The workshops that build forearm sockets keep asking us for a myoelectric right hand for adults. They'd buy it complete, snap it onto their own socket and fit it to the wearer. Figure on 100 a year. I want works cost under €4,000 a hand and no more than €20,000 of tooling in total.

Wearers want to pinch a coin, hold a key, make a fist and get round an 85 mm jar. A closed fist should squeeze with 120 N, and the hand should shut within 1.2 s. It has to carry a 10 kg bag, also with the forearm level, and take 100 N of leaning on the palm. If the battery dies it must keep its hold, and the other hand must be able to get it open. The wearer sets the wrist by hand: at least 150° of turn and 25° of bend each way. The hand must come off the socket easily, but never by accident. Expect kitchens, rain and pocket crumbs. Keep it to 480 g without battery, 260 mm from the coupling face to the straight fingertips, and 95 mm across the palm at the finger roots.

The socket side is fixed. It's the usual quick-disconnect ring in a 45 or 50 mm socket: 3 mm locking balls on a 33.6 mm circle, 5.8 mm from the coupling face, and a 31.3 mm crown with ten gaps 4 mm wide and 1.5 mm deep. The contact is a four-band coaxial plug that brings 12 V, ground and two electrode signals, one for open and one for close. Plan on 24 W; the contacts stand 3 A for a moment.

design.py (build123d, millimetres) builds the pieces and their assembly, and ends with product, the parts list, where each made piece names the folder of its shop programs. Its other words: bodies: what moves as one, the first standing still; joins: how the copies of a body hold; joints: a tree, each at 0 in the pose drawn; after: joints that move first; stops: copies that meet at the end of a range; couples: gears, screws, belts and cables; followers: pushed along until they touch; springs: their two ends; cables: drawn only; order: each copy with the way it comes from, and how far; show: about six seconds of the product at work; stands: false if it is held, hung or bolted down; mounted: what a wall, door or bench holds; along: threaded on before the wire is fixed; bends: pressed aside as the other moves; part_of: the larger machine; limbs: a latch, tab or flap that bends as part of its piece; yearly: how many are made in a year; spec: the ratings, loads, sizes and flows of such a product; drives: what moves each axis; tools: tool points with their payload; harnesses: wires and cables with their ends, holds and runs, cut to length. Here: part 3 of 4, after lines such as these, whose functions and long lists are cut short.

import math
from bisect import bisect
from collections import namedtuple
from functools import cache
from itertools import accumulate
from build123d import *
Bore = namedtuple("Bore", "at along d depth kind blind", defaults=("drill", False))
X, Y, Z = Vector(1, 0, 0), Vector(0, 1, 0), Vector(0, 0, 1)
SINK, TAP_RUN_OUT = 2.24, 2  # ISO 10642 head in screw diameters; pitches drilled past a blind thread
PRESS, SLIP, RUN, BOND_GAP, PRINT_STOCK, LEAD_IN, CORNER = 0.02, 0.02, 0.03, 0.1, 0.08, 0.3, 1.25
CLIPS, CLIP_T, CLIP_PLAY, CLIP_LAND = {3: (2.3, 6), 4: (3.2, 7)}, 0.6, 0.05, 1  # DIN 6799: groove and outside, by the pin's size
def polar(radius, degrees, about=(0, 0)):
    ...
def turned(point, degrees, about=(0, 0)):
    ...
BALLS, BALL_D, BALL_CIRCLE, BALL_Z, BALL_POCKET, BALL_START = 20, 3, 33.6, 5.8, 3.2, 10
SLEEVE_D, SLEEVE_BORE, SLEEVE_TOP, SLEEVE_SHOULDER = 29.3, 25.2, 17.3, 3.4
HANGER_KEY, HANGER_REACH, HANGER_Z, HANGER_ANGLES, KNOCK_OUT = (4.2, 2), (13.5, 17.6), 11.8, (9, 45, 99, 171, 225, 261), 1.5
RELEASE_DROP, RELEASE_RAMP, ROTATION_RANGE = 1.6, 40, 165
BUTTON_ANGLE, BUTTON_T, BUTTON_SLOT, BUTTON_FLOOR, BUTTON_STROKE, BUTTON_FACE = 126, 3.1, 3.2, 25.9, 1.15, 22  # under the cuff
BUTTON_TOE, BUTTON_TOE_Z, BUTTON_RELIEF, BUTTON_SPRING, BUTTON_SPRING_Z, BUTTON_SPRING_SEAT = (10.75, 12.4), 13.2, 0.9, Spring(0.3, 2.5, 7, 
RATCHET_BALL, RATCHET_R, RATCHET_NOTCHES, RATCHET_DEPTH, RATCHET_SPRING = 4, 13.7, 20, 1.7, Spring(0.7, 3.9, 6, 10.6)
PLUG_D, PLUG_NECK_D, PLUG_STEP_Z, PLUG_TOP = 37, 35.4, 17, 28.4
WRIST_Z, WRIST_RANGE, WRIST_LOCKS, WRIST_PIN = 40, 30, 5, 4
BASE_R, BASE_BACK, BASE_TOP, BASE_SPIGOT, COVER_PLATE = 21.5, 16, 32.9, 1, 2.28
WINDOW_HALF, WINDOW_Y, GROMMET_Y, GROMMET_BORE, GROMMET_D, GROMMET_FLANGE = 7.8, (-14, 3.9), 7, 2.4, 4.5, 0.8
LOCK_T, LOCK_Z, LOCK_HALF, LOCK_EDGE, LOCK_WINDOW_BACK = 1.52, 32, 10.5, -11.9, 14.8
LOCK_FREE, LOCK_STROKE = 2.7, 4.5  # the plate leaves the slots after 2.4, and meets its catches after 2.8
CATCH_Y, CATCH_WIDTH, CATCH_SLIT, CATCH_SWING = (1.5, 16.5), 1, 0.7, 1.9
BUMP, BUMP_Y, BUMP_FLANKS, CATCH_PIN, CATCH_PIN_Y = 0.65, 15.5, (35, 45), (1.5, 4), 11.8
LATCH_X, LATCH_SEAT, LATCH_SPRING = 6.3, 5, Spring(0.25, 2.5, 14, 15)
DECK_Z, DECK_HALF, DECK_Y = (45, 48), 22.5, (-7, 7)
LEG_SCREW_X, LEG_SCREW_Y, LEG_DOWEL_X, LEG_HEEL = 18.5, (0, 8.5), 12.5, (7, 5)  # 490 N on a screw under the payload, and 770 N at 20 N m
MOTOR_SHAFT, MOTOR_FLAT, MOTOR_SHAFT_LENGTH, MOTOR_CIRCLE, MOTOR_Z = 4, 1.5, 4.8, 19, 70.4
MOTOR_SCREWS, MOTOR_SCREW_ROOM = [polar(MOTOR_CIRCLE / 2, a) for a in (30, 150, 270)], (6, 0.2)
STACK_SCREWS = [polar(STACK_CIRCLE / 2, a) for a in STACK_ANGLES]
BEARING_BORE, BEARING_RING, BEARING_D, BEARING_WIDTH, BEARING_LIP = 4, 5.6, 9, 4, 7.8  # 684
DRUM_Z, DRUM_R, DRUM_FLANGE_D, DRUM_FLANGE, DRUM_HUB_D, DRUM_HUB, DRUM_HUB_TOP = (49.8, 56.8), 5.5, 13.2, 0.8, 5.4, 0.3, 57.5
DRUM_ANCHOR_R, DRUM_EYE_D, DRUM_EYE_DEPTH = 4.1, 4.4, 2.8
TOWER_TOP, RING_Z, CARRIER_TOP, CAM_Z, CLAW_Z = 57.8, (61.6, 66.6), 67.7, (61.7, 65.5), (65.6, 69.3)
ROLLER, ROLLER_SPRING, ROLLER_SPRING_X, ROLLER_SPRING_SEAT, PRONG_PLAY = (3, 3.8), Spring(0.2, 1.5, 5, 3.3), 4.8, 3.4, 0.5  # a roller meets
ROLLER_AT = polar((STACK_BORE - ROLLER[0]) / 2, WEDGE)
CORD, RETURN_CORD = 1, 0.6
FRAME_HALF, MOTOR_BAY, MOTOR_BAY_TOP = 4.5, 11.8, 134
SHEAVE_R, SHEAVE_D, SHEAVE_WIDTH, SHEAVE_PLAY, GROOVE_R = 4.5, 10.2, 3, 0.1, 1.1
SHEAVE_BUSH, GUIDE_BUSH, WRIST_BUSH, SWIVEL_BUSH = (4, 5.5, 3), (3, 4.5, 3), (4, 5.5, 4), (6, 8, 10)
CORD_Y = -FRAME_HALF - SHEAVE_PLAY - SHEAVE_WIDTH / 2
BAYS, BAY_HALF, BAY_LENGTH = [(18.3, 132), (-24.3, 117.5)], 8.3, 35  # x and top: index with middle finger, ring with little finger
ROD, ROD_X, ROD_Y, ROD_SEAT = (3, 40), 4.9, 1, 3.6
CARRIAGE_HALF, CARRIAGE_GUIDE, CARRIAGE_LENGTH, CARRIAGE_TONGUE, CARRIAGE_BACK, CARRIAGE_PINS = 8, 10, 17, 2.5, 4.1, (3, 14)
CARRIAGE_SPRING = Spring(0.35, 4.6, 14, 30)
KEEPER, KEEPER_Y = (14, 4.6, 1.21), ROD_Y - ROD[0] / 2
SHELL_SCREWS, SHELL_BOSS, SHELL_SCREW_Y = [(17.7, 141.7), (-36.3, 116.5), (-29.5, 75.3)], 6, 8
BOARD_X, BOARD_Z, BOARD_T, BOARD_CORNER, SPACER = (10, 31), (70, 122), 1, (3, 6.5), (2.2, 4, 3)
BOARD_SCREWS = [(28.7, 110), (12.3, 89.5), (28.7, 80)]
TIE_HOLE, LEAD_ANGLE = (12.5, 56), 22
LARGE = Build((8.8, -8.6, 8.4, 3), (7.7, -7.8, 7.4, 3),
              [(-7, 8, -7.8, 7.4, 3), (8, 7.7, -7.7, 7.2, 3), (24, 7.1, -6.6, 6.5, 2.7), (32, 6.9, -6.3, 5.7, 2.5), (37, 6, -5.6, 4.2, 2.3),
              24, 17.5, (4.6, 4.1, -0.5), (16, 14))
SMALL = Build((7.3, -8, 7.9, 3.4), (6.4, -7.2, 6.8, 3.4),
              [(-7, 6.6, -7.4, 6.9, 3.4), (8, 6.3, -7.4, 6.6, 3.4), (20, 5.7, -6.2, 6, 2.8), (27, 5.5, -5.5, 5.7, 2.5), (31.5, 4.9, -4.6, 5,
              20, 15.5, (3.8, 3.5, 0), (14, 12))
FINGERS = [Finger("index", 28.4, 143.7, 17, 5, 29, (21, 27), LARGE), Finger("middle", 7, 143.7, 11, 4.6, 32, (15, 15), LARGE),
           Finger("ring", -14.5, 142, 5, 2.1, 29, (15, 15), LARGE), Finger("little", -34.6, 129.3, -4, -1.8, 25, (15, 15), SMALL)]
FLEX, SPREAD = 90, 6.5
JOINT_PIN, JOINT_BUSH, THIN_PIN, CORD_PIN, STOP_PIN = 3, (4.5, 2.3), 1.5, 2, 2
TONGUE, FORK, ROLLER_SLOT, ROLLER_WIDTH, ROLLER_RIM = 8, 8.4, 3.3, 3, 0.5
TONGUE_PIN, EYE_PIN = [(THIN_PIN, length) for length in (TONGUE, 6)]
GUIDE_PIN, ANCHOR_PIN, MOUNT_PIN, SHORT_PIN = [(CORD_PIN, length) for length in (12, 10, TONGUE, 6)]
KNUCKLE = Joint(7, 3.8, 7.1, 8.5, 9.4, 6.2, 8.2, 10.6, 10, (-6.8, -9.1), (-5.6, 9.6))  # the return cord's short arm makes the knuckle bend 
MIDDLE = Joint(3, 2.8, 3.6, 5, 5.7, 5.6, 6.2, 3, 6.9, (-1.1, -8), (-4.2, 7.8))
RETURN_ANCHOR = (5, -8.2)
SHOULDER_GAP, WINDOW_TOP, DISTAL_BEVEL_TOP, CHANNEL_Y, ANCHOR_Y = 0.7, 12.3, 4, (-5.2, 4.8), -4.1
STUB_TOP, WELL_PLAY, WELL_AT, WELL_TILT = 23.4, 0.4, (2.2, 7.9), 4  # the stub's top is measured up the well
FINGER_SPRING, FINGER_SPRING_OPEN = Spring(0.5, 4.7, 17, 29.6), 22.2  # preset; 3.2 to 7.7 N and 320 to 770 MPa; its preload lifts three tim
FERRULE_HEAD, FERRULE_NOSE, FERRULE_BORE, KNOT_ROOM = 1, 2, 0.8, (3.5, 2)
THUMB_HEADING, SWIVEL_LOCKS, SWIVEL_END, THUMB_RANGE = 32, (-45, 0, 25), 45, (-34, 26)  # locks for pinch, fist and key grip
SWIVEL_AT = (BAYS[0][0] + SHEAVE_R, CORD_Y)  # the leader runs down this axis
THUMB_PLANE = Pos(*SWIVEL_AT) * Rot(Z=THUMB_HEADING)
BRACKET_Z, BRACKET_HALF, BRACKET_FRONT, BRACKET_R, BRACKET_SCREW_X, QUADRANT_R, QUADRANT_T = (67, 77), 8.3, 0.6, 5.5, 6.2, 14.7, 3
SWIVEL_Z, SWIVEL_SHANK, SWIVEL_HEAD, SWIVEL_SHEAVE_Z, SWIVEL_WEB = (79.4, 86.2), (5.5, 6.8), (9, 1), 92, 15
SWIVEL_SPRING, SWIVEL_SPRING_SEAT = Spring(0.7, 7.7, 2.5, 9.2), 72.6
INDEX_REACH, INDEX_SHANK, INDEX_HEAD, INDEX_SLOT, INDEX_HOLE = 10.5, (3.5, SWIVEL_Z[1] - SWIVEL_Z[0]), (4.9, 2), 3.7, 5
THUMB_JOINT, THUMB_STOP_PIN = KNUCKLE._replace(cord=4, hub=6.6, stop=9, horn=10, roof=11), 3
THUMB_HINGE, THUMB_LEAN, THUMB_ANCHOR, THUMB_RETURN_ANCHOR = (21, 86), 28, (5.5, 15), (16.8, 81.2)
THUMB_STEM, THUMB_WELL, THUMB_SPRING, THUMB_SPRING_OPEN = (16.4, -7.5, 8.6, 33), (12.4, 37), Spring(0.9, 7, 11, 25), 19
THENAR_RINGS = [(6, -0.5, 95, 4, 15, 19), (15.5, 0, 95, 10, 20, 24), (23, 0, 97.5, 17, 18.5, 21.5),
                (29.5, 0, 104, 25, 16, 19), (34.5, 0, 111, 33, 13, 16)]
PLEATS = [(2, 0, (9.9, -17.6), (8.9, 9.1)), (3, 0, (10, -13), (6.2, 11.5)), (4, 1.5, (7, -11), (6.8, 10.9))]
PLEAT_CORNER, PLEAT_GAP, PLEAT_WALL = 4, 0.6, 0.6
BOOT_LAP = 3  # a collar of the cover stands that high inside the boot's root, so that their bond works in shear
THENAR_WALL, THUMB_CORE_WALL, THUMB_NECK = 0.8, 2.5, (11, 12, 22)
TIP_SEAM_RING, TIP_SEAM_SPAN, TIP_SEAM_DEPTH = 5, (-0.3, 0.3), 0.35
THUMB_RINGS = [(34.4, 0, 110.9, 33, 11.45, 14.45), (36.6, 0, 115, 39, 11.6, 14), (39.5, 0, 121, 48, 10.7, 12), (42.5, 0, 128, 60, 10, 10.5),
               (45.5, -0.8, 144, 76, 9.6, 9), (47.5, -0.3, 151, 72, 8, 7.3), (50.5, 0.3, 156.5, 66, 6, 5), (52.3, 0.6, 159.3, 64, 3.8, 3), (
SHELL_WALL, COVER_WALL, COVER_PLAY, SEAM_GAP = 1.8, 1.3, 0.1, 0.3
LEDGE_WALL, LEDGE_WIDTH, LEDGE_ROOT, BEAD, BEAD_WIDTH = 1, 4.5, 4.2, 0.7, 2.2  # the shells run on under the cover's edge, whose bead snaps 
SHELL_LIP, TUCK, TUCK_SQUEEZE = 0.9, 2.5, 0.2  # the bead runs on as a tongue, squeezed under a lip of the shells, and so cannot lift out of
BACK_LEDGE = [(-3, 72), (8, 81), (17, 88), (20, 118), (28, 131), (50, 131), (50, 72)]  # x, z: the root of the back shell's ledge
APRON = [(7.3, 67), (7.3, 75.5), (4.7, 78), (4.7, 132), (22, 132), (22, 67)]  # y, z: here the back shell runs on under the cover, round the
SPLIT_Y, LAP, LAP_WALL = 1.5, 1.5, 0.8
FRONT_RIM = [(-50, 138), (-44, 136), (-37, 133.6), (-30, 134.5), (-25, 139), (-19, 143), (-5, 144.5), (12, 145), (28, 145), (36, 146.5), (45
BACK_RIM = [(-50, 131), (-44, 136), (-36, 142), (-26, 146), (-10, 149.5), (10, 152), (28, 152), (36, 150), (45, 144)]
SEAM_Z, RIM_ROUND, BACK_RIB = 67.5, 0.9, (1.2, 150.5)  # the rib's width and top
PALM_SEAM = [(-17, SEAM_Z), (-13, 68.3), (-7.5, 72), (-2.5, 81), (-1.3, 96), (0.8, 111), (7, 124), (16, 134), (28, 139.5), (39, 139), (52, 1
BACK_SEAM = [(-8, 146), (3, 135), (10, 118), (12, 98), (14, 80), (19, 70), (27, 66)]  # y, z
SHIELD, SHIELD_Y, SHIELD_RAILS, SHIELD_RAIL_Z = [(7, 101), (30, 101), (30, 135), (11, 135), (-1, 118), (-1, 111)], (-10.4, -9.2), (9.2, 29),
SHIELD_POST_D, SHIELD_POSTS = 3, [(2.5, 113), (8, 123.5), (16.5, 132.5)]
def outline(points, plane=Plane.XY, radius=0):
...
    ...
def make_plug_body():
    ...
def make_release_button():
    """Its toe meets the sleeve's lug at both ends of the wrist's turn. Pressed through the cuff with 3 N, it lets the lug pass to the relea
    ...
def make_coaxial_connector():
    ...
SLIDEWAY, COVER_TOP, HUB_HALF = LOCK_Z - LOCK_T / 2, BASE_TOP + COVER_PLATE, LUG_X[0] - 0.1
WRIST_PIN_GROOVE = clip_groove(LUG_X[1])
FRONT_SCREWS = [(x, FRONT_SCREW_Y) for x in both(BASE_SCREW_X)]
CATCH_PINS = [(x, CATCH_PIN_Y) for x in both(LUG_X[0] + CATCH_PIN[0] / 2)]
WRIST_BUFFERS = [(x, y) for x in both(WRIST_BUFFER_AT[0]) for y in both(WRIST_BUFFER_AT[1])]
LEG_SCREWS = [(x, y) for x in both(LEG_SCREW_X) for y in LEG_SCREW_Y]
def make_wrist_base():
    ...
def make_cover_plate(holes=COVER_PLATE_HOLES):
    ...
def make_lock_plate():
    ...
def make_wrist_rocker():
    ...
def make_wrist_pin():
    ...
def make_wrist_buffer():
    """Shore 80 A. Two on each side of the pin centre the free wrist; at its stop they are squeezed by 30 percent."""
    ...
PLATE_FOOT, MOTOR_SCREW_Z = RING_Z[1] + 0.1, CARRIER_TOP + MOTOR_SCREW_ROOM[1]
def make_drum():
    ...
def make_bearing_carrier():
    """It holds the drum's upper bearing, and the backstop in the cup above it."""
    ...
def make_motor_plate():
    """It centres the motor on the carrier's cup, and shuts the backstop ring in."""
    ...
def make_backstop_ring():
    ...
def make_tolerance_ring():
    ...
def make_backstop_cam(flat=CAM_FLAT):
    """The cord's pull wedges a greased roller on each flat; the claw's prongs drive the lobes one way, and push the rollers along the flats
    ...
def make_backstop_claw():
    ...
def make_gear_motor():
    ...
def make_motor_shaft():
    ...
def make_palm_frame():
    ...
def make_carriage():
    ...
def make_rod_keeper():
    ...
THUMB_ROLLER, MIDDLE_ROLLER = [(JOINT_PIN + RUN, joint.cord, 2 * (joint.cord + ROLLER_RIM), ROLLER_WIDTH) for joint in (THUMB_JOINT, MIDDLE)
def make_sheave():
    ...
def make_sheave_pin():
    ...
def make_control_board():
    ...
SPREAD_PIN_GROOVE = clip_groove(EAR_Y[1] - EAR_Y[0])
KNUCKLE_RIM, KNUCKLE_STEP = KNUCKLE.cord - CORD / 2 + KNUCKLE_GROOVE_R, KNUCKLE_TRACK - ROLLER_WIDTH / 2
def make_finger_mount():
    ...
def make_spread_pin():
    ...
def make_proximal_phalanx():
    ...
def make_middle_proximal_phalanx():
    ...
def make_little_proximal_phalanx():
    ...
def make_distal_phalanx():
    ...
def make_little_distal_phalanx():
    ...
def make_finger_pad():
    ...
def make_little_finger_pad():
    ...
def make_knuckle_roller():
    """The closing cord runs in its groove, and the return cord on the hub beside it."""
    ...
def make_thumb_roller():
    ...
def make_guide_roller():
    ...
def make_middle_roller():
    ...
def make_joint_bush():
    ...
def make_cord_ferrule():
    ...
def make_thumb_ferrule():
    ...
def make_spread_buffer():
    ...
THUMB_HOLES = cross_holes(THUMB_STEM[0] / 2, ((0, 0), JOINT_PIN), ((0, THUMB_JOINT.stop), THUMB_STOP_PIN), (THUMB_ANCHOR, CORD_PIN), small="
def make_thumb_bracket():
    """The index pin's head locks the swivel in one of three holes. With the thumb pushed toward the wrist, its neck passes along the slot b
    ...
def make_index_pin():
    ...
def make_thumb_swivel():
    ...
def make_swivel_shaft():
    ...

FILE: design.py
def make_thumb_core():
    (width, back, front, top), (neck, shoulder, waist) = THUMB_STEM, THUMB_NECK
    flank = [(width / 2, -12), (width / 2, shoulder), (neck / 2, waist), (neck / 2, top)]
    with BuildPart() as core:
        with BuildSketch(Plane.YZ):
            add(outline([(-THUMB_JOINT.cheek, 0), (THUMB_JOINT.cheek, 0), (front, THUMB_ANCHOR[1] - 3), (front, top), (back, top), (back, THUMB_WELL[0])]))
            Circle(THUMB_JOINT.cheek)
        extrude(amount=width / 2, both=True)
        loft([outline(span(both(half), (back, front)), Plane.XY.offset(z), 2) for half, z in flank], ruled=True, mode=Mode.INTERSECT)
        add(THUMB.inverse() * thumb_body(COVER_WALL))
        add(THUMB.inverse() * Solid.make_loft([thumb_section(ring, COVER_WALL + THUMB_CORE_WALL) for ring in THUMB_RINGS[1:-3]]), mode=Mode.SUBTRACT)
        prism(span(both(12), (-12, THUMB_JOINT.roof)), X, both(FORK / 2), Mode.SUBTRACT)
        prism(span((THUMB_ANCHOR[0] - 3, 12), (0, THUMB_ANCHOR[1] + 3)), X, both(ROLLER_SLOT / 2), Mode.SUBTRACT)
        with BuildSketch(Plane.XY.offset(THUMB_WELL[0])):
            with Locations((0, THUMB_RETURN_Y - 6)):
                SlotCenterToCenter(12, THUMB_SPRING.outer + WELL_PLAY, rotation=90)
        extrude(amount=THUMB_WELL[1] - THUMB_WELL[0], mode=Mode.SUBTRACT)
        post((0, THUMB_RETURN_Y, 0), Z, 2, THUMB_WELL[0], Mode.SUBTRACT)
        pilots(THUMB_HOLES)
    return core.part


def collar(ring, ends, wall=0.0, root=()):
    """A flat ring between two stations, from that far inside a ring of the thumb, or inside a pleat's root, outward."""
    with BuildPart() as plate:
        add(Solid.make_loft([thumb_section(ring, -12, ahead) for ahead in ends]))
        if root:
            half = [(u - wall, v - math.copysign(wall, v)) for u, v in root]
            extrude(outline(half + [(-u, v) for u, v in half[::-1]], ring_plane(ring), PLEAT_CORNER - wall), 12, both=True, mode=Mode.SUBTRACT)
        else:
            add(Solid.make_loft([thumb_section(ring, wall, ahead) for ahead in ends]), mode=Mode.SUBTRACT)
    return THUMB.inverse() * plate.part


def thumb_skin(fold_wall=0.0, wall=0.0, pleat_wall=0.0):
    """Thumb and folds as one body, or the room inside them."""
    with BuildPart() as skin:
        add(THUMB.inverse() * thenar_body(fold_wall))
        add(THUMB.inverse() * thumb_body(wall))
        for k, behind, *root in PLEATS:
            add(collar(THENAR_RINGS[k], both(PLEAT_GAP / 2 + pleat_wall, -behind), pleat_wall, root), mode=Mode.SUBTRACT)
        if not wall:
            add(collar(THUMB_RINGS[TIP_SEAM_RING], TIP_SEAM_SPAN, TIP_SEAM_DEPTH), mode=Mode.SUBTRACT)
    return skin.part


def boot_room():
    """The room inside the boot; its last pleat snaps behind the core's shoulder."""
    return thumb_skin(THENAR_WALL, COVER_WALL, PLEAT_WALL)


def boot_seat(lift=0.0):
    """The palm that the boot stands on, grown by lift, without the cap of its ball, where the first pleat lies."""
    with BuildPart() as seat:
        add(palm_body(-lift))
        split(bisect_by=ring_plane(THENAR_RINGS[PLEATS[0][0]]).offset(-PLEAT_GAP - PLEAT_WALL), keep=Keep.BOTTOM)
    return THUMB.inverse() * seat.part


def make_thumb_boot():
    # Shore 20 A; moulded apart from the cover, and bonded over its collar with silicone adhesive
    with BuildPart() as boot:
        add(thumb_skin())
        add(boot_seat(), mode=Mode.SUBTRACT)
        add(boot_room(), mode=Mode.SUBTRACT)
    return boot.part


# ---------------------------------------------------------------- shells and cover
@cache
def cover_zone(lift):
    """All that lies on the cover's side of its seam, and lift beyond."""
    with BuildPart() as zone:
        extrude(Plane.XZ * below(PALM_SEAM, lift), 80, both=True)
        extrude(Plane.YZ * below(BACK_SEAM, lift), 80, both=True, mode=Mode.INTERSECT)
    return zone.part


@cache
def cover_outside():
    with BuildPart() as lip:
        add(cover_zone(LEDGE_ROOT))
        add(cover_zone(0), mode=Mode.SUBTRACT)
        add(palm_body(SHELL_LIP - COVER_PLAY - TUCK_SQUEEZE), mode=Mode.SUBTRACT)
    with BuildPart() as cover:
        add(thenar_body(THENAR_WALL))
        add(THUMB * boot_seat(BOOT_LAP), mode=Mode.INTERSECT)
        add(THUMB * boot_seat())
        add(cover_zone(TUCK), mode=Mode.INTERSECT)
        add(lip.part, mode=Mode.SUBTRACT)
    return cover.part


def cover_room(gap=0.0):
    """The room inside the cover, less the bead along its edge."""
    with BuildPart() as bead:
        add(cover_zone(LEDGE_ROOT))
        add(cover_zone(-BEAD_WIDTH - gap), mode=Mode.SUBTRACT)
        add(palm_body(COVER_WALL + BEAD + gap), mode=Mode.SUBTRACT)
    with BuildPart() as room:
        add(palm_body(COVER_WALL + gap))
        add(bead.part, mode=Mode.SUBTRACT)
    return room.part


def make_bellows_cover():
    with BuildPart() as cover:
        add(cover_outside())
        add(cover_room(), mode=Mode.SUBTRACT)
        add(thenar_body(THENAR_WALL + PLEAT_WALL), mode=Mode.SUBTRACT)
    return cover.part


@cache
def cover_bed():
    """What the cover takes out of the shells."""
    with BuildPart() as lip:
        add(cover_zone(LEDGE_ROOT))
        add(cover_zone(SEAM_GAP), mode=Mode.SUBTRACT)
        add(palm_body(SHELL_LIP), mode=Mode.SUBTRACT)
    with BuildPart() as bed:
        add(cover_zone(TUCK + SEAM_GAP))
        add(lip.part, mode=Mode.SUBTRACT)
        add(cover_room(COVER_PLAY), mode=Mode.SUBTRACT)
    return bed.part

def shell_room(side):
    """The room inside the palm shell (-1) or the back shell (1), less its ledge and bosses."""
    with BuildPart() as room:
        add(palm_body(SHELL_WALL))
        add(cover_zone(LEDGE_ROOT), mode=Mode.SUBTRACT)
        if side > 0:
            prism(BACK_LEDGE, Y, (0, 30), Mode.SUBTRACT)
        add(palm_body(COVER_WALL + BEAD + COVER_PLAY + LEDGE_WALL))
        bore([Bore((x, side * FRAME_HALF, z), Y * side, SHELL_BOSS, 30) for x, z in SHELL_SCREWS])
        if side < 0:
            bore([Bore((x, SHIELD_Y[0], z), -Y, SHIELD_POST_D, 30) for x, z in SHIELD_POSTS])
        else:
            add(palm_body(COVER_WALL + COVER_PLAY + LEDGE_WALL) & cover_zone(LEDGE_WALL - LEDGE_WIDTH))
            (x, z), (width, top) = SHELL_SCREWS[0], BACK_RIB  # a rib from the top boss to the rim
            prism([(SHELL_SCREW_Y, z), (13, top), (30, top), (30, z)], X, both(width / 2, x), Mode.SUBTRACT)
    return room.part


def shell_wall(side):
    with BuildPart(mode=Mode.PRIVATE) as opening:
        add(cover_zone(-LEDGE_WIDTH))
        if side > 0:
            prism(APRON, X, (BOARD_X[0], 60), Mode.SUBTRACT)
    add(opening.part, mode=Mode.SUBTRACT)
    add(palm_body(), mode=Mode.INTERSECT)
    add(cover_bed(), mode=Mode.SUBTRACT)
    add(shell_room(side), mode=Mode.SUBTRACT)


def make_palm_shell():
    with BuildPart() as rebate:
        prism(span(both(60), (SEAM_Z - 2 * LEDGE_WIDTH, 154)), Y, (SPLIT_Y, SPLIT_Y + 2 * LAP))
        add(palm_body(SHELL_WALL - LAP_WALL), mode=Mode.SUBTRACT)
    with BuildPart() as shell:
        extrude(Plane.XZ.offset(-SPLIT_Y - LAP) * below(FRONT_RIM), 60, dir=-Y)
        shell_wall(-1)
        add(rebate.part, mode=Mode.SUBTRACT)
        rim = shell.faces().filter_by(GeomType.EXTRUSION).sort_by(lambda face: face.bounding_box().size.X)[-1]
        fillet(rim.edges().sort_by(SortBy.LENGTH)[-1], RIM_ROUND)
        prism(SHIELD, Y, SHIELD_Y, radius=2)
        for x in SHIELD_RAILS:
            prism(span(both(LEDGE_WALL / 2, x), SHIELD_RAIL_Z), Y, (SHIELD_Y[1], -FRAME_HALF - BOND_GAP))
        bore([Bore((x, -FRAME_HALF, z), -Y, 3, 5) for x, z in SHELL_SCREWS])
    return shell.part


def make_back_shell():
    with BuildPart() as rebate:
        prism(span(both(60), (SEAM_Z - 2 * LEDGE_WIDTH, 154)), Y, (SPLIT_Y - 1, SPLIT_Y + LAP + 0.2))
        add(palm_body(LAP_WALL), mode=Mode.INTERSECT)
    with BuildPart() as shell:
        extrude(Plane.XZ.offset(-SPLIT_Y) * below(BACK_RIM), 60, dir=Y)
        shell_wall(1)
        add(rebate.part, mode=Mode.SUBTRACT)
        bore([Bore((x, y, z), Y, d, 30) for x, z in SHELL_SCREWS for y, d in ((FRAME_HALF, 2.4), (SHELL_SCREW_Y, 4.2))])
    return shell.part


# ---------------------------------------------------------------- springs and standard parts
def make_spring(spring, length):
    return revolved(ring_profile(spring.outer - 2 * spring.wire, spring.outer, (0, length)))


def make_pin(d, length):
    return revolved(ring_profile(0, d, (0, length), LEAD_IN))


def make_sleeve(inner, outer, length):
    return revolved(ring_profile(inner, outer, (0, length)))


def make_ball(d):
    with BuildPart() as ball:
        Sphere(d / 2)
    return ball.part


def make_clip(groove, outside):
    with BuildPart() as clip:
        with BuildSketch():
            Circle(outside / 2)
            Circle(groove / 2, mode=Mode.SUBTRACT)
            add(outline([(0, -0.4 * groove), (outside, -0.5 * groove), (outside, 0.5 * groove), (0, 0.4 * groove)]), mode=Mode.SUBTRACT)
        extrude(amount=CLIP_T)
    return clip.part


def make_grommet():
    with BuildPart() as grommet:
        revolve(outline(ring_profile(GROMMET_BORE, GROMMET_D + 2 * GROMMET_FLANGE, (PLUG_TOP - GROMMET_FLANGE, SLIDEWAY + GROMMET_FLANGE), LEAD_IN, LEAD_IN), Plane.XZ), Axis.Z)
        revolve(outline(span((GROMMET_D / 2, GROMMET_D), (PLUG_TOP, SLIDEWAY)), Plane.XZ), Axis.Z, mode=Mode.SUBTRACT)
    return grommet.part


def make_screw(d, length, sunk=False):
    """ISO 4762, or ISO 10642 if sunk."""
    top, r = (0, SINK * d / 2) if sunk else (d, {2: 1.9, 2.5: 2.25}[d])
    head = [(d / 2, d / 2 - r), (r, 0)] if sunk else [(d / 2, 0), (r, 0), (r, top)]
    with BuildPart() as screw:
        revolve(outline([(0, -length), (d / 2, -length), *head, (0, top)], Plane.XZ), Axis.Z)
        with BuildSketch(Plane.XY.offset(top)):
            RegularPolygon(d / 3 if sunk else (d - 0.5) / 2, 6, major_radius=False)
        extrude(amount=-d / 2, mode=Mode.SUBTRACT)
    return screw.part


# ---------------------------------------------------------------- assembly
def across(place, length, at=(0, 0)):
    """The place of a pin or bush of that length, centred across a joint."""
    return place * Pos(-length / 2, *at) * ALONG_X


WRIST_PIN_AT = Pos(0, 0, WRIST_Z) * ALONG_X
BEARINGS = [STACK * Pos(0, 0, z) for z in (DRUM_Z[0] - BEARING_WIDTH, DRUM_HUB_TOP)]
CARRIAGE_SPRINGS = [Pos(x + dx, ROD_Y, top - BAY_LENGTH) for x, top in BAYS for dx in both(ROD_X)]

if __name__ == "__main__":
    ball, ratchet_ball, ratchet_spring = make_ball(BALL_D), make_ball(RATCHET_BALL), make_spring(RATCHET_SPRING, RATCHET_SPRING_LENGTH)
    wrist_buffer, wrist_bush, latch_spring = make_wrist_buffer(), make_sleeve(*WRIST_BUSH), make_spring(LATCH_SPRING, LATCH_LENGTH)
    base_screw, front_screw, wrist_clip = make_screw(2, 10, True), make_screw(2, 6, True), make_clip(*CLIPS[WRIST_PIN])
    inner_ring, outer_ring = make_sleeve(BEARING_BORE, BEARING_RING, BEARING_WIDTH), make_sleeve(BEARING_RING + 0.1, BEARING_D, BEARING_WIDTH)
    roller, roller_spring, stack_screw = make_pin(*ROLLER), make_spring(ROLLER_SPRING, ROLLER_SPRING_LENGTH), make_screw(2, 16, True)
    carriage, guide_bush, rod, carriage_spring = make_carriage(), make_sleeve(*GUIDE_BUSH), make_pin(*ROD), make_spring(CARRIAGE_SPRING, CARRIAGE_SPRING_LENGTH)
    keeper, keeper_screw, leg_screw = make_rod_keeper(), make_screw(2, 5), make_screw(3, 8, True)
    sheave, sheave_bush, sheave_pin = make_sheave(), make_sleeve(*SHEAVE_BUSH), make_sheave_pin()
    mount, proximal, distal, pad, buffer = make_finger_mount(), make_proximal_phalanx(), make_distal_phalanx(), make_finger_pad(), make_spread_buffer()
    knuckle_roller, middle_roller, joint_bush, ferrule = make_knuckle_roller(), make_middle_roller(), make_joint_bush(), make_cord_ferrule()
    guide_roller, spread_pin, spread_clip, return_spring = make_guide_roller(), make_spread_pin(), make_clip(*CLIPS[JOINT_PIN]), make_spring(FINGER_SPRING, FINGER_SPRING_LENGTHS[1])
    spacer, board_screw, insert, shell_screw = make_sleeve(*SPACER), make_screw(2, 8), revolved(ring_profile(2, 3, (-4, 0))), make_screw(2, 16)
    pin, hanger_key = cache(make_pin), make_hanger_key()
    assembly = Compound(children=[
        Location() * make_ball_cage(),  # Ball cage-1
        *[Pos(x, y, BALL_Z) * ball for x, y in BALL_PLACES],  # Locking ball
        Location() * make_race_sleeve(),  # Race sleeve-1
        Location() * make_thrust_ring(),  # Thrust ring-1
        Location() * make_lock_ring(),  # Lock ring-1
        Location() * make_plug_body(),  # Plug body-1
        *[Location(Plane.YZ.rotated((0, 0, angle))) * Pos(0, HANGER_Z, HANGER_REACH[0]) * hanger_key for angle in HANGER_ANGLES],  # Hanger key
        BUTTON * make_release_button(),  # Release button-1
        BUTTON_SEAT * make_spring(BUTTON_SPRING, BUTTON_SPRING_LENGTH),  # Release spring-1
        *[Pos(x, y, RATCHET_BALL_Z) * ratchet_ball for x, y in RATCHET_PLACES],  # Ratchet ball
        *[Pos(x, y, PLUG_TOP - RATCHET_SPRING_LENGTH) * ratchet_spring for x, y in RATCHET_PLACES],  # Ratchet spring
        Location() * make_coaxial_connector(),  # Coaxial connector-1
        Location() * make_wrist_base(),  # Wrist base-1
        Pos(0, GROMMET_Y) * make_grommet(),  # Grommet-1
        Location() * make_lock_plate(),  # Lock plate-1
        *[Pos(x, y, BASE_TOP - CATCH_PIN[1]) * pin(*CATCH_PIN) for x, y in CATCH_PINS],  # Catch pin
        *[Pos(x, LATCH_SEAT, LATCH_Z) * TO_BACK * latch_spring for x in both(LATCH_X)],  # Latch spring
        Location() * make_cover_plate(),  # Cover plate-1
        *[Pos(x, y, COVER_TOP) * base_screw for x, y in BASE_SCREWS],  # Base screw
        *[Pos(x, y, COVER_TOP) * front_screw for x, y in FRONT_SCREWS],  # Front screw
        *[Pos(x, y, COVER_TOP) * wrist_buffer for x, y in WRIST_BUFFERS],  # Wrist buffer
        WRIST_PIN_AT * make_wrist_pin(),  # Wrist pin-1
        *[WRIST_PIN_AT * Rot(Z=90) * end * Pos(0, 0, WRIST_PIN_GROOVE[0]) * wrist_clip for end in (Location(), DOWN)],  # Wrist clip
        Location() * make_wrist_rocker(),  # Wrist rocker-1
        *[across(Pos(x, 0, WRIST_Z), WRIST_BUSH[2]) * wrist_bush for x in both(HUB_HALF - WRIST_BUSH[2] / 2)],  # Wrist bush
        *[place * outer_ring for place in BEARINGS],  # Drum bearing outer
        *[place * inner_ring for place in BEARINGS],  # Drum bearing inner
        STACK * make_drum(),  # Drum-1
        across(STACK * Pos(0, 0, sum(DRUM_Z) / 2), TONGUE_PIN[1]) * pin(*TONGUE_PIN),  # Drum pin-1
        STACK * Pos(0, DRUM_ANCHOR_R, (sum(DRUM_Z) - EYE_PIN[1]) / 2) * pin(*EYE_PIN),  # Leader anchor pin-1
        STACK * make_bearing_carrier(),  # Bearing carrier-1
        STACK * make_backstop_cam(),  # Backstop cam-1
        STACK * make_backstop_ring(),  # Backstop ring-1
        STACK * make_tolerance_ring(),  # Tolerance ring-1
        *[STACK * lobe * Pos(*ROLLER_AT, CAM_Z[0]) * roller for lobe in LOBES],  # Backstop roller
        *[STACK * lobe * Pos(ROLLER_SPRING_X, -ROLLER_SPRING_SEAT, sum(CAM_Z) / 2) * TO_BACK * roller_spring for lobe in LOBES],  # Roller spring
        STACK * make_backstop_claw(),  # Backstop claw-1
        STACK * Pos(0, 0, MOTOR_Z) * make_gear_motor(),  # Gear motor-1
        STACK * Pos(0, 0, MOTOR_Z) * make_motor_shaft(),  # Motor shaft-1
        STACK * make_motor_plate(),  # Motor plate-1
        *[STACK * Pos(x, y, MOTOR_SCREW_Z) * DOWN * front_screw for x, y in MOTOR_SCREWS],  # Motor screw
        *[STACK * Pos(x, y, MOTOR_Z) * stack_screw for x, y in STACK_SCREWS],  # Stack screw
        Location() * make_palm_frame(),  # Palm frame-1
        Pos(LEG_DOWEL_X, 0, DECK_Z[0]) * pin(*SHORT_PIN),  # Frame dowel-1
        *[Pos(x, y, DECK_Z[0]) * DOWN * leg_screw for x, y in LEG_SCREWS],  # Frame screw
        *[place * carriage for place in CARRIAGES],  # Carriage
        *[place * Pos(x, ROD_Y, -z) * guide_bush for place in CARRIAGES for z in (GUIDE_BUSH[2], CARRIAGE_GUIDE) for x in both(ROD_X)],  # Guide bush
        *[place * Pos(0, 0, (BAY_LENGTH - ROD[1]) / 2) * rod for place in CARRIAGE_SPRINGS],  # Guide rod
        *[place * carriage_spring for place in CARRIAGE_SPRINGS],  # Carriage spring
        *[Pos(x, KEEPER_Y, z) * TO_PALM * keeper for x, z in KEEPERS],  # Rod keeper
        *[Pos(x, KEEPER_Y - KEEPER[2], z) * TO_PALM * keeper_screw for x, z in KEEPERS],  # Keeper screw
        *[place * sheave for place in [*SHEAVES, SWIVEL_SHEAVE]],  # Sheave
        *[place * Pos(0, 0, -SHEAVE_WIDTH / 2) * sheave_bush for place in [*SHEAVES, SWIVEL_SHEAVE]],  # Sheave bush
        *[place * sheave_pin for place in SHEAVES],  # Sheave pin
        *[Pos(x, FRAME_HALF, z) * TO_PALM * pin(*GUIDE_PIN) for x, z in GUARDS],  # Cord guard pin
        *[place * buffer for place in BUFFERS],  # Spread buffer
        *[place * mount for place in MOUNTS],  # Finger mount
        *[place * spread_pin for place in SPREAD_PINS],  # Spread pin
        *[place * Pos(0, 0, SPREAD_PIN_GROOVE[0]) * Rot(Z=180) * spread_clip for place in SPREAD_PINS],  # Spread clip
        *[place * Pos(0, *joint.before) * ALONG_X * guide_roller for joint, places in ((KNUCKLE, MOUNTS), (MIDDLE, TONGUES)) for place in places],  # Guide roller
        *[across(place, TONGUE, KNUCKLE.before) * pin(*MOUNT_PIN) for place in MOUNTS],  # Mount guide pin
        *[across(place, TONGUE, RETURN_ANCHOR) * pin(*TONGUE_PIN) for place in MOUNTS],  # Return anchor pin
        across(THUMB_PLANE, TONGUE, (-THUMB_RETURN_ANCHOR[0], THUMB_RETURN_ANCHOR[1])) * pin(*TONGUE_PIN),  # Return anchor pin-5
        *[place * Pos(x, 0) * ALONG_X * joint_bush for place in [*MOUNTS, *TONGUES, THUMB_AXIS] for x in both((TONGUE - JOINT_BUSH[1]) / 2)],  # Joint bush
        *[place * ALONG_X * knuckle_roller for place in MOUNTS],  # Knuckle roller
        *[across(place, GUIDE_BUSH[2]) * guide_bush for place in MOUNTS],  # Knuckle roller bush
        THUMB_AXIS * ALONG_X * make_thumb_roller(),  # Thumb roller-1
        PROXIMALS[0] * proximal,  # Proximal phalanx-1
        PROXIMALS[1] * make_middle_proximal_phalanx(),  # Middle proximal phalanx-1
        PROXIMALS[2] * proximal,  # Proximal phalanx-2
        PROXIMALS[3] * make_little_proximal_phalanx(),  # Little proximal phalanx-1
        *[across(place, LARGE.pins[0]) * pin(JOINT_PIN, LARGE.pins[0]) for place in PROXIMALS[:3]],  # Knuckle pin
        across(PROXIMALS[3], SMALL.pins[0]) * pin(JOINT_PIN, SMALL.pins[0]),  # Little knuckle pin-1
        *[across(place, LARGE.pins[0], (0, KNUCKLE.stop)) * pin(STOP_PIN, LARGE.pins[0]) for place in PROXIMALS[:3]],  # Knuckle stop pin
        across(PROXIMALS[3], SMALL.pins[0], (0, KNUCKLE.stop)) * pin(STOP_PIN, SMALL.pins[0]),  # Little knuckle stop pin-1
        *[across(place, GUIDE_PIN[1], KNUCKLE.after) * pin(*GUIDE_PIN) for place in PROXIMALS],  # Proximal guide pin
        *[across(place, LARGE.pins[1], MIDDLE.before) * pin(CORD_PIN, LARGE.pins[1]) for place in TONGUES[:3]],  # Roller pin
        across(TONGUES[3], SMALL.pins[1], MIDDLE.before) * pin(CORD_PIN, SMALL.pins[1]),  # Little roller pin-1
        *[place * ALONG_X * middle_roller for place in TONGUES],  # Middle roller
        *[place * distal for place in DISTALS[:3]],  # Distal phalanx
        DISTALS[3] * make_little_distal_phalanx(),  # Little distal phalanx-1
        *[across(place, LARGE.pins[1]) * pin(JOINT_PIN, LARGE.pins[1]) for place in DISTALS[:3]],  # Middle pin
        across(DISTALS[3], SMALL.pins[1]) * pin(JOINT_PIN, SMALL.pins[1]),  # Little middle pin-1
        *[across(place, LARGE.pins[1], (0, MIDDLE.stop)) * pin(STOP_PIN, LARGE.pins[1]) for place in DISTALS[:3]],  # Middle stop pin
        across(DISTALS[3], SMALL.pins[1], (0, MIDDLE.stop)) * pin(STOP_PIN, SMALL.pins[1]),  # Little middle stop pin-1
        *[across(place, GUIDE_PIN[1], MIDDLE.after) * pin(*GUIDE_PIN) for place in DISTALS],  # Distal guide pin
        *[across(place, ANCHOR_PIN[1], (ANCHOR_Y, finger.build.anchor)) * pin(*ANCHOR_PIN) for place, finger in zip(DISTALS, FINGERS)],  # Cord anchor pin
        across(THUMB, ANCHOR_PIN[1], THUMB_ANCHOR) * pin(*ANCHOR_PIN),  # Cord anchor pin-5
        WELLS[0] * make_spring(FINGER_SPRING, FINGER_SPRING_LENGTHS[0]),  # Index return spring-1
        *[place * return_spring for place in WELLS[1:4]],  # Return spring
        WELLS[4] * make_spring(THUMB_SPRING, THUMB_SPRING_LENGTH),  # Thumb return spring-1
        *[place * ferrule for place in FERRULES[:4]],  # Cord ferrule
        FERRULES[4] * make_thumb_ferrule(),  # Thumb ferrule-1
        *[place * pad for place in DISTALS[:3]],  # Finger pad
        DISTALS[3] * make_little_finger_pad(),  # Little finger pad-1
        Pos(*SWIVEL_AT) * make_thumb_bracket(),  # Thumb bracket-1
        *[Pos(x, FRAME_HALF, sum(BRACKET_Z) / 2) * TO_BACK * make_screw(2.5, 10) for x in both(BRACKET_SCREW_X, SWIVEL_AT[0])],  # Bracket screw
        Pos(*SWIVEL_AT, BARREL_FOOT) * make_sleeve(*SWIVEL_BUSH),  # Swivel bush-1
        Pos(*SWIVEL_AT, SWIVEL_SPRING_SEAT) * make_spring(SWIVEL_SPRING, SWIVEL_SPRING_LENGTH),  # Swivel spring-1
        THUMB_PLANE * Pos(0, 0, SWIVEL_Z[0]) * DOWN * make_swivel_shaft(),  # Swivel shaft-1
        THUMB_PLANE * make_thumb_swivel(),  # Thumb swivel-1
        across(THUMB_PLANE, TONGUE, (0, sum(SWIVEL_Z) / 2)) * pin(*TONGUE_PIN),  # Swivel cross pin-1
        THUMB_PLANE * Pos(0, -INDEX_REACH, SWIVEL_Z[0]) * DOWN * make_index_pin(),  # Index pin-1
        SWIVEL_SHEAVE * Pos(0, 0, -TONGUE / 2) * pin(SHEAVE_BUSH[0], TONGUE),  # Swivel sheave pin-1
        THUMB * make_thumb_core(),  # Thumb core-1
        across(THUMB, LARGE.pins[0]) * pin(JOINT_PIN, LARGE.pins[0]),  # Thumb pin-1
        across(THUMB, LARGE.pins[0], (0, THUMB_JOINT.stop)) * pin(THUMB_STOP_PIN, LARGE.pins[0]),  # Thumb stop pin-1
        THUMB * make_thumb_boot(),  # Thumb boot-1
        *[Pos(x, FRAME_HALF, z) * TO_BACK * spacer for x, z in BOARD_SCREWS],  # Board spacer
        BOARD * make_control_board(),  # Control board-1
        *[Pos(x, FRAME_HALF + SPACER[2] + BOARD_T, z) * TO_BACK * board_screw for x, z in BOARD_SCREWS],  # Board screw
        Location() * make_bellows_cover(),  # Bellows cover-1
        Location() * make_palm_shell(),  # Palm shell-1
        *[Pos(x, -FRAME_HALF, z) * TO_BACK * insert for x, z in SHELL_SCREWS],  # Shell insert
        Location() * make_back_shell(),  # Back shell-1
        *[Pos(x, SHELL_SCREW_Y, z) * TO_BACK * shell_screw for x, z in SHELL_SCREWS],  # Shell screw
    ])


# ---------------------------------------------------------------- product
def copies(piece, *numbers):
    return [f"{piece}-{n}" for n in numbers]


def one(*pieces):
    return [f"{piece}-1" for piece in pieces]


def spot(place, *at):
    return list((place * Pos(*at)).position if at else place.position)


def way(place, direction):
    return list((place * Pos(direction)).position - place.position)


def put(names, direction=None, travel=20, **more):
    return {"put": [names] if isinstance(names, str) else names, **({"from": list(direction), "travel": travel} if direction else {}), **more}


def made(material, finish, *pieces):
    return {piece: {"folder": piece.lower().replace(" ", "_"), "material": material, "finish": finish} for piece in pieces}


def knurled_pin(size):
    return {"bought": "ground pin {} x {} with a knurled end, for plastics and drilled holes, stainless steel".format(*size), "material": "hardened stainless steel", "finish": "polished steel"}


def dry_bush(size):
    return {"bought": "wrapped composite bush {} x {} x {}".format(*size), "material": "steel, bronze and PTFE", "finish": "steel"}


def thread(male, d, pitch, ends, at=(0, 0)):
    return {"male": male, "d": d, "pitch": pitch, "from": [*at, ends[0]], "to": [*at, ends[1]]}


def wound(place, stops, bodies):
    """Points and directions of a cord over stops in the y-z plane of a place; a stop without a body gives none."""
    headings, points = taut(stops)[1], []
    for (centre, radius), body, first, last in zip(stops, bodies, [headings[0], *headings], [*headings, headings[-1]]):
        steps = round(abs(last - first) / 50)
        for heading in (stations(first, last, steps) if steps else [(first + last) / 2]) if body else []:
            points.append([body, spot(place, 0, *polar(radius, heading - 90, centre)), way(place, (0, *polar(1, heading)))])
    return points


def closing_cord(k):
    finger = FINGERS[k]
    links = finger_stops(finger.length, *finger.bends, finger.build.anchor)
    return wound(MOUNTS[k], list(links), [f"{finger.name} {link}" for link in links.values()])


def follower_cord(pair):
    ends = [closing_cord(k) for k in (2 * pair + 1, 2 * pair)]
    x, _, z = spot(SHEAVES[3 + 2 * pair])
    stops = [(ends[0][0][1][::2], 0), ((x, z), SHEAVE_R), (ends[1][0][1][::2], 0)]
    return [[body, at, [-v for v in to]] for body, at, to in ends[0][::-1]] + wound(CORD_PLANE, stops, [None, CARRIAGE_BODIES[pair], None]) + ends[1]


def leader_cord():
    """Drum, first idler, ring and little fingers' carriage, two idlers, index and middle fingers' carriage, swivel, thumb."""
    eye = [["drum", spot(place, (THIN_PIN + CORD) / 2, 0), way(place, -Y)] for a in (0, -90, -180, -270) for place in [STACK * Pos(0, DRUM_ANCHOR_R, sum(DRUM_Z) / 2) * Rot(Z=a)]]
    turns = [["drum", spot(place, 0, -DRUM_R), way(place, -X)] for k in range(-5, 1) for place in [CORD_START * Pos(0, DRUM_R, k * CORD / 4.2) * Rot(Z=-90 * k)]]
    turns[-1][0] = "palm"
    first = [["palm", spot(FIRST_IDLER, 0, 0, -SHEAVE_R), way(FIRST_IDLER, -X)], ["palm", spot(FIRST_IDLER, -SHEAVE_R, 0), list(Z)]]
    stops = [(first[-1][1][::2], 0), *((spot(SHEAVES[k])[::2], side * SHEAVE_R) for k, side in ((6, -1), (1, 1), (2, 1), (4, -1))), ((SWIVEL_AT[0], SWIVEL_SHEAVE_Z), 0)]
    palm = wound(CORD_PLANE, stops, [None, CARRIAGE_BODIES[1], "palm", "palm", CARRIAGE_BODIES[0], None])
    return eye + turns + first + palm + wound(THUMB_PLANE, thumb_stops(0), [None, "swivel", "thumb", "thumb"])


def return_cord(k):
    eye, hub = (THIN_PIN + RETURN_CORD) / 2, Pos(-(KNUCKLE_STEP + ROLLER_WIDTH / 2) / 2, 0)
    if k < len(FINGERS):
        finger, place = FINGERS[k], MOUNTS[k]
        axis = turned((0, finger.length), finger.bends[0])
        stops = [((RETURN_ANCHOR[0], RETURN_ANCHOR[1] + 3), 0), (RETURN_ANCHOR, eye), ((0, 0), KNUCKLE.back), (axis, MIDDLE.back), (turned(WELL_AT, sum(finger.bends), axis), 0)]
        links = [f"{finger.name} {link}" for link in ("mount", "mount", "proximal", "proximal", "distal")]
        points = wound(place * hub, stops, links[:3]) + wound(place, stops, [None] * 3 + links[3:])
    else:
        place, hinge, (reach, z) = THUMB_PLANE, (-THUMB_HINGE[0], THUMB_HINGE[1]), THUMB_RETURN_ANCHOR
        stops = [((-reach - 3, z), 0), ((-reach, z), -eye), (hinge, THUMB_RETURN_Y), (turned((THUMB_RETURN_Y, THUMB_WELL[0]), THUMB_LEAN, hinge), 0)]
        points = wound(place, stops, ["swivel", "swivel", "swivel", "thumb"])
    return points + [[f"{DIGITS[k]} ferrule", spot(FERRULES[k], 0, 0, FERRULE_HEAD), way(WELLS[k], Z)]]

def motor_leads(name, socket, d, height, length, size, amps, colours):
    """Leads that leave the gear motor sideways, to a socket of the board."""
    outlet = STACK * Rot(Z=LEAD_ANGLE) * Pos(d / 2, 0, MOTOR_Z + height)
    return {"name": name, "after": "Board screw-1",
            "ends": {"motor": {"on": "Gear motor-1", "by": "lead", "at": spot(outlet), "out": way(outlet, X), "row": way(outlet, Y)}, "board": {"board": "Control board-1", "ref": socket}},
            "runs": [["motor", length, "board"]],
            "wires": [[net, f"motor.{n}", f"board.{n}", f"{size} {colour} silicone", amps] for n, (net, colour) in enumerate(colours.items(), 1)]}


CORD_PLANE = Pos(0, CORD_Y) * Rot(Z=-90)
DIGITS = [finger.name for finger in FINGERS] + ["thumb"]
CARRIAGE_BODIES = ["index and middle carriage", "ring and little carriage"]
TIP_BODIES = [f"{finger.name} distal" for finger in FINGERS] + ["thumb"]
PROXIMAL_NAMES = ["Proximal phalanx-1", "Middle proximal phalanx-1", "Proximal phalanx-2", "Little proximal phalanx-1"]
DISTAL_NAMES, PAD_NAMES, KNUCKLE_PINS, MIDDLE_PINS, KNUCKLE_STOPS, MIDDLE_STOPS, ROLLER_PINS = [
    copies(piece, 1, 2, 3) + one("Little " + piece.lower()) for piece in ("Distal phalanx", "Finger pad", "Knuckle pin", "Middle pin", "Knuckle stop pin", "Middle stop pin", "Roller pin")]
RETURN_SPRINGS = ["Index return spring-1", *copies("Return spring", 1, 2, 3), "Thumb return spring-1"]  # the index has the same spring as the other fingers, pressed further

# The leader takes in twice each carriage's travel and once the thumb's: 2.3 turns from open to shut, 1 s at 140 rpm.
# Its pull sets the order: the knuckles start at 2.5 N, the opposed thumb meets the index pad at 6 N, and the middle joints follow from 8 N.
# At the 2 A limit the drum gives 1.13 N m and 205 N. Sheaves, rollers and springs leave 150 to 180 N on each digit's cord,
# 1.3 N m at a knuckle, 0.8 N m at a middle joint, and a grip of about 135 N from four fingers, 23 mm beyond their middle joints.
THUMB_TAKE_UP = taut(thumb_stops(0))[0] - taut(thumb_stops(THUMB_RANGE[1]))[0]
DRUM_SHUT = round(math.degrees((sum(CARRIAGE_STROKE - finger_take_up(*finger.bends) for finger in FINGERS) + THUMB_TAKE_UP) / DRUM_R))
DRUM_OPEN = -min(DRUM_SHUT * bend / (FLEX - bend) for finger in FINGERS for bend in finger.bends)
bodies, joins, joints, stops, couples, groups, shut = {}, [], [], [], [], [], {"grip": DRUM_SHUT}


def pressed(name, into, *fits, bonded=()):
    """A group: a piece with (copies, direction) pressed into it, or bonded where nylon holds no bush. Gives all its copies."""
    joins.extend([copy, into, "glue" if copy in bonded else "press"] for names, _ in fits for copy in names)
    groups.append({"group": name, "steps": [put(into), *(put(names, direction) for names, direction in fits)]})
    return [into, *(copy for names, _ in fits for copy in names)]


def joint(name, kind, on, moves, place, axis, limits, **more):
    joints.append({"name": name, "type": kind, "on": on, "moves": moves, "at": spot(place), "axis": way(place, axis), "range": list(limits), **more})


def corded(name, travel, drive):
    # The differential shares the cord by springs and contact, knuckles first, and a digit that is held leaves its share to the others
    shut[name] = travel
    couples.append({"follows": name, "drive": drive, "ratio": travel / shut[drive], "cable": True})


def stopped(name, limits, *pair):
    stops.extend({"joint": name, "at": at, "between": list(pair)} for at in limits)


sheaves = [pressed(f"sheave {n}", f"Sheave-{n}", (copies("Sheave bush", n), way(place, Z))) for n, place in enumerate([*SHEAVES, SWIVEL_SHEAVE], 1)]

# Plug and wrist
RATCHET_COUNT, LOCKING_BALLS, HANGER_KEYS = range(1, len(RATCHET_PLACES) + 1), copies("Locking ball", *range(1, BALLS + 1)), copies("Hanger key", *range(1, len(HANGER_ANGLES) + 1))
bodies["socket"] = one("Race sleeve")
bodies["plug"] = [*pressed("plug", "Plug body-1", (one("Thrust ring"), -Z)), *pressed("wrist base", "Wrist base-1", (copies("Catch pin", 1, 2), -Z)),
                  "Ball cage-1", *LOCKING_BALLS,  # cage and balls creep round as in any bearing
                  *one("Lock ring", "Release spring", "Coaxial connector", "Grommet", "Cover plate", "Wrist pin"), *copies("Wrist clip", 1, 2), *HANGER_KEYS, *copies("Ratchet spring", *RATCHET_COUNT),
                  *copies("Latch spring", 1, 2), *copies("Base screw", 1, 2, 3, 4), *copies("Front screw", 1, 2), *copies("Wrist buffer", 1, 2, 3, 4)]
bodies["lock"], bodies["release"] = one("Lock plate"), one("Release button")
joins += [*(["Lock ring-1", "Plug body-1", how] for how in ("press", "snap")), ["Ball cage-1", "Thrust ring-1", "snap"], *([copy, "Ball cage-1", "snap"] for copy in LOCKING_BALLS),
          *([copy, "Cover plate-1", "press"] for copy in copies("Wrist buffer", 1, 2, 3, 4))]
# Four balls at 23 to 32 N hold 1.8 N m, in steps of 18 degrees, so that the other hand can turn the wrist. The payload asks 1.2 with the wrist straight;
# with it bent it asks up to 7.5, and turns the hand until it hangs below the axis or meets a stop, which bears it with 750 MPa in the button's toe.
# Only with the button held in does the hand turn on to half a turn, where the sleeve drops; that lies outside this range
joint("wrist rotation", "hinge", "socket", "plug", Pos(0, 0, BALL_Z), Z, both(ROTATION_RANGE), holds_by=["Ratchet ball-1", "Race sleeve-1"])
joint("wrist release", "slide", "plug", "release", BUTTON * Pos(PLUG_NECK_D / 2, 0, (BUTTON_FLOOR + PLUG_TOP) / 2), -X, (0, BUTTON_STROKE))
stopped("wrist rotation", both(ROTATION_RANGE), "Release button-1", "Race sleeve-1")
stopped("wrist release", (0, BUTTON_STROKE), "Release button-1", "Plug body-1")
for n, at in zip(RATCHET_COUNT, RATCHET_PLACES):
    bodies[f"ratchet {n}"] = copies("Ratchet ball", n)
    joint(f"ratchet {n}", "slide", "plug", f"ratchet {n}", Pos(*at, RATCHET_BALL_Z), Z, (0, SLEEVE_TOP + RATCHET_BALL / 2 - RATCHET_BALL_Z))
CATCHES_BENT, CATCHES_FREE = [dict.fromkeys(("catch 1", "catch 2"), angle) for angle in (CATCH_SWING, 0)]  # their pins bend them aside in passing
joint("wrist lock", "slide", "plug", "lock", Pos(0, 0, LOCK_Z), -Y, (0, LOCK_STROKE), after=CATCHES_BENT)
# Locked, the wrist bears 20 N m, and the payload asks 13 with the forearm level; free, it is for light things, and its buffers give 1 N m at the stop
joint("wrist flexion", "hinge", "plug", "palm", Pos(0, 0, WRIST_Z), X, both(WRIST_RANGE), after={"wrist lock": LOCK_FREE}, holds_by=["Lock plate-1", "Wrist rocker-1"])
stopped("wrist flexion", both(WRIST_RANGE), "Wrist rocker-1", "Wrist base-1")
stopped("wrist lock", [0], "Lock plate-1", "Wrist rocker-1")
stopped("wrist lock", [LOCK_STROKE], "Lock plate-1", "Plug body-1")

# Drive
bodies["palm"] = [*pressed("rocker", "Wrist rocker-1", (["Wrist bush-1"], -X), (["Wrist bush-2"], X), (["Frame dowel-1"], Z)), *sum(sheaves[:3], []),
                  *one("Bearing carrier", "Backstop ring", "Tolerance ring", "Motor plate", "Gear motor", "Palm frame", "Control board", "Bellows cover", "Back shell"),
                  *pressed("bracket", "Thumb bracket-1", (["Swivel bush-1"], Z)), "Swivel spring-1",
                  *pressed("palm shell", "Palm shell-1", (copies("Shell insert", 1, 2, 3), Y)),
                  *(copy for piece, count in {"Drum bearing outer": 2, "Motor screw": 3, "Stack screw": 3, "Frame screw": 4, "Guide rod": 4, "Carriage spring": 4, "Rod keeper": 4, "Keeper screw": 4,
                                              "Sheave pin": 3, "Cord guard pin": 2, "Spread buffer": 8, "Spread pin": 4, "Spread clip": 4, "Bracket screw": 2, "Board spacer": 3, "Board screw": 3, "Shell screw": 3}.items()
                    for copy in copies(piece, *range(1, count + 1)))]
# The claw has 12 degrees of lost motion against the cam, in which it frees the rollers
bodies["drum"] = [*one("Backstop cam", "Backstop claw", "Drum pin", "Motor shaft"), *copies("Drum bearing inner", 1, 2), *copies("Backstop roller", 1, 2, 3), *copies("Roller spring", 1, 2, 3),
                  *pressed("spool", "Drum-1", (["Leader anchor pin-1"], Z))]
# Only the tolerance ring keeps the backstop ring from turning. A digit that is forced open slips it at 2 N m and 365 N of cord at most,
# which gives 280 MPa in the drum pin, 230 in the cam's shaft and 440 in the sheave pins.
joins += [["Drum bearing outer-2", "Bearing carrier-1", "press"], ["Drum pin-1", "Drum-1", "press"],
          ["Tolerance ring-1", "Bearing carrier-1", "press"], ["Backstop ring-1", "Tolerance ring-1", "press"],
          *([f"Drum bearing inner-{n}", "Backstop cam-1", "press"] for n in (1, 2)),  # a push fit on the ground journal
          *([copy, "Palm frame-1", "press"] for copy in copies("Sheave pin", 1, 2, 3) + copies("Cord guard pin", 1, 2)),
          *(["Bellows cover-1", shell, "snap"] for shell in one("Palm shell", "Back shell"))]
joint("grip", "hinge", "palm", "drum", STACK * Pos(0, 0, sum(DRUM_Z) / 2), Z, (DRUM_OPEN, DRUM_SHUT))
groups += [{"group": "cam", "steps": [put("Backstop cam-1"), *(put(f"Roller spring-{n}", way(lobe, Y)) for n, lobe in enumerate(LOBES, 1))]},
           {"group": "drum", "steps": [put("Bearing carrier-1"), put(["Drum bearing outer-2", "Drum bearing inner-2"], Z), put("Tolerance ring-1", Z), put("Backstop ring-1", Z),
                                       put("@cam", Z, 25), put("@spool", -Z), put("Drum pin-1", X)]},
           {"group": "motor", "steps": [put("Motor plate-1"), put(one("Gear motor", "Motor shaft"), Z), put(copies("Motor screw", 1, 2, 3), -Z)]}]

# Differential
for pair, name in enumerate(CARRIAGE_BODIES):
    carriage, first, rods = f"Carriage-{pair + 1}", 4 * pair + 1, (2 * pair + 1, 2 * pair + 2)
    wheels = (2 * pair + 4, 2 * pair + 5)
    bodies[name] = [*pressed(name, carriage, (copies("Guide bush", first, first + 1), Z), (copies("Guide bush", first + 2, first + 3), -Z)),
                    *copies("Sheave pin", *wheels), *sheaves[wheels[0] - 1], *sheaves[wheels[1] - 1]]
    groups[-1]["steps"] += [*(put(f"@sheave {n}", -Y) for n in wheels), put(copies("Sheave pin", *wheels), -Y), put(copies("Guide rod", *rods), Z, 45), put(copies("Carriage spring", *rods), -Z, 30)]
    joins += [[copy, carriage, "press"] for copy in copies("Sheave pin", *wheels)]
    limits = (-CARRIAGE_DRAWN, BAY_LENGTH - CARRIAGE_LENGTH - CARRIAGE_DRAWN)
    joint(name, "slide", "palm", name, CARRIAGES[pair] * Pos(0, ROD_Y), -Z, limits)
    stopped(name, limits, carriage, "Palm frame-1")
    corded(name, CARRIAGE_STROKE - CARRIAGE_DRAWN, "grip")

# Fingers
for k, finger in enumerate(FINGERS):
    n, name, side = k + 1, finger.name, Vector(way(MOUNTS[k], X))
    mount, proximal, distal = [f"{name} {link}" for link in ("mount", "proximal", "distal")]
    bodies[mount] = [*pressed(f"{name} knuckle roller", f"Knuckle roller-{n}", ([f"Knuckle roller bush-{n}"], side)), f"Guide roller-{n}", f"Mount guide pin-{n}",
                     *pressed(mount, f"Finger mount-{n}", ([f"Joint bush-{2 * n - 1}"], -side), ([f"Joint bush-{2 * n}", f"Return anchor pin-{n}"], side))]
    groups[-1]["steps"] += [put(f"Guide roller-{n}", way(MOUNTS[k], -Y)), put(f"Mount guide pin-{n}", side)]
    bushes, pins = copies("Joint bush", 2 * n + 7, 2 * n + 8), [KNUCKLE_STOPS[k], f"Proximal guide pin-{n}"]
    bodies[proximal] = [f"Middle roller-{n}", f"Guide roller-{n + 4}", ROLLER_PINS[k], KNUCKLE_PINS[k],
                        *pressed(proximal, PROXIMAL_NAMES[k], (bushes[:1], -side), (bushes[1:] + pins, side), bonded=bushes)]
    groups[-1]["steps"] += [put(f"Guide roller-{n + 4}", way(PROXIMALS[k], Z)), put(ROLLER_PINS[k], side)]
    bodies[distal] = [MIDDLE_PINS[k], PAD_NAMES[k], RETURN_SPRINGS[k], *pressed(distal, DISTAL_NAMES[k], ([MIDDLE_STOPS[k], f"Distal guide pin-{n}", f"Cord anchor pin-{n}"], side))]
    groups.append({"group": name, "steps": [
        put("@" + mount), put(f"@{name} knuckle roller", way(MOUNTS[k], Z)), put("@" + proximal, way(PROXIMALS[k], Z)), put(KNUCKLE_PINS[k], side),
        put(f"Middle roller-{n}", way(PROXIMALS[k], Z)), put("@" + distal, way(DISTALS[k], Z)), put(MIDDLE_PINS[k], side),
        put(RETURN_SPRINGS[k], way(WELLS[k], Z), 30), put(f"Cord ferrule-{n}", way(WELLS[k], Z)), put(PAD_NAMES[k], way(WELLS[k], Z))]})
    joins += [[KNUCKLE_PINS[k], PROXIMAL_NAMES[k], "press"], [MIDDLE_PINS[k], DISTAL_NAMES[k], "press"], [PAD_NAMES[k], DISTAL_NAMES[k], "snap"],
              [f"Mount guide pin-{n}", f"Finger mount-{n}", "press"], [ROLLER_PINS[k], PROXIMAL_NAMES[k], "press"]]
    room = {f"{other.name} spread": other.lean + math.copysign(SPREAD, other.x - finger.x) for other in FINGERS if other is not finger}
    # The buffers spring the finger back, and keep no setting
    joint(f"{name} spread", "hinge", "palm", mount, SEATS[k], Y, both(SPREAD, finger.lean), after=room, holds_by=[f"Spread buffer-{2 * n}", f"Finger mount-{n}"])
    stopped(f"{name} spread", both(SPREAD, finger.lean), f"Finger mount-{n}", "Palm frame-1")
    for hinge, on, moves, place, bend, pair in ((f"{name} knuckle", mount, proximal, MOUNTS[k], finger.bends[0], (KNUCKLE_STOPS[k], f"Finger mount-{n}")),
                                                (f"{name} middle joint", proximal, distal, TONGUES[k], finger.bends[1], (MIDDLE_STOPS[k], PROXIMAL_NAMES[k]))):
        joint(hinge, "hinge", on, moves, place, X, (-bend, FLEX - bend))
        stopped(hinge, (-bend, FLEX - bend), *pair)
        corded(hinge, FLEX - bend, CARRIAGE_BODIES[k // 2])

# Thumb
side = Vector(way(THUMB, X))
bodies["swivel"] = [*one("Swivel shaft", "Swivel cross pin", "Index pin", "Swivel sheave pin", "Thumb roller"), *sheaves[7],
                    *pressed("swivel", "Thumb swivel-1", (["Joint bush-17"], -side), (["Joint bush-18", "Return anchor pin-5"], side))]
# The boot's root stays on the cover and its pleats unfold
bodies["thumb"] = [*one("Thumb pin", "Thumb boot", "Thumb return spring"), *pressed("thumb core", "Thumb core-1", (["Thumb stop pin-1", "Cord anchor pin-5"], side))]
groups += [{"group": "thumb spring", "steps": [put("Thumb return spring-1"), put("Thumb ferrule-1", way(THUMB, Z))]},
           {"group": "thumb", "steps": [put("@swivel"), put("@sheave 8", Z), put("Swivel sheave pin-1", side), put("Thumb roller-1", Z),
                                        put("@thumb core", way(THUMB, Z)), put("Thumb pin-1", side), put("@thumb spring", way(THUMB, -Y)),
                                        put("Swivel spring-1", -Z), put("@bracket", -Z), put(one("Swivel shaft", "Index pin"), -Z, 30), put("Swivel cross pin-1", side)]}]
joins += [*([copy, "Thumb swivel-1", "press"] for copy in one("Swivel shaft", "Swivel cross pin", "Index pin", "Swivel sheave pin")), ["Thumb pin-1", "Thumb core-1", "press"],
          ["Thumb boot-1", "Thumb core-1", "snap"], ["Thumb boot-1", "Bellows cover-1", "glue"]]
# The index pin bears 5.6 N m, or 105 N sideways at the tip, and a grip asks 2.5. Its spring gives 7 to 13 N, and in a grip the leader's pull holds it in as well.
joints.append({"name": "thumb swivel", "type": "turn-slide", "on": "palm", "moves": "swivel", "at": [*SWIVEL_AT, SWIVEL_SPRING_SEAT], "axis": list(Z),
               "range": {"turn": SWIVEL_RANGE, "slide": [-SWIVEL_PUSH, 0]}, "after": {"thumb swivel.slide": -SWIVEL_PUSH}, "holds_by": ["Index pin-1", "Thumb bracket-1"]})
joint("thumb closing", "hinge", "swivel", "thumb", THUMB_AXIS, -X, THUMB_RANGE)
stopped("thumb swivel.turn", SWIVEL_RANGE, "Index pin-1", "Thumb bracket-1")
stopped("thumb swivel.slide", [-SWIVEL_PUSH], "Thumb swivel-1", "Thumb bracket-1")
stopped("thumb swivel.slide", [0], "Swivel shaft-1", "Thumb bracket-1")
stopped("thumb closing", THUMB_RANGE, "Thumb stop pin-1", "Thumb swivel-1")
corded("thumb closing", THUMB_RANGE[1], "grip")

# Each return cord draws its ferrule down onto the spring; both joints of a finger take up this cord
for k, limits in enumerate([*((-return_take_up(*f.bends), return_take_up(*(FLEX - b for b in f.bends))) for f in FINGERS), [return_take_up(a) for a in THUMB_RANGE]]):
    name = f"{DIGITS[k]} ferrule"
    bodies[name] = copies("Cord ferrule", k + 1) if k < len(FINGERS) else one("Thumb ferrule")
    joint(name, "slide", TIP_BODIES[k], name, FERRULES[k], -Z, limits)
    corded(name, limits[1], f"{DIGITS[k]} middle joint" if k < len(FINGERS) else "thumb closing")

PINCH, GRIP_POINT = 0.41 * DRUM_SHUT, spot(PROXIMALS[1], 0, LARGE.root[1], FINGERS[1].length / 2)
SPLAYED = {f"{finger.name} spread": finger.lean + SPREAD * (1 - 2 * k / 3) for k, finger in enumerate(FINGERS)}
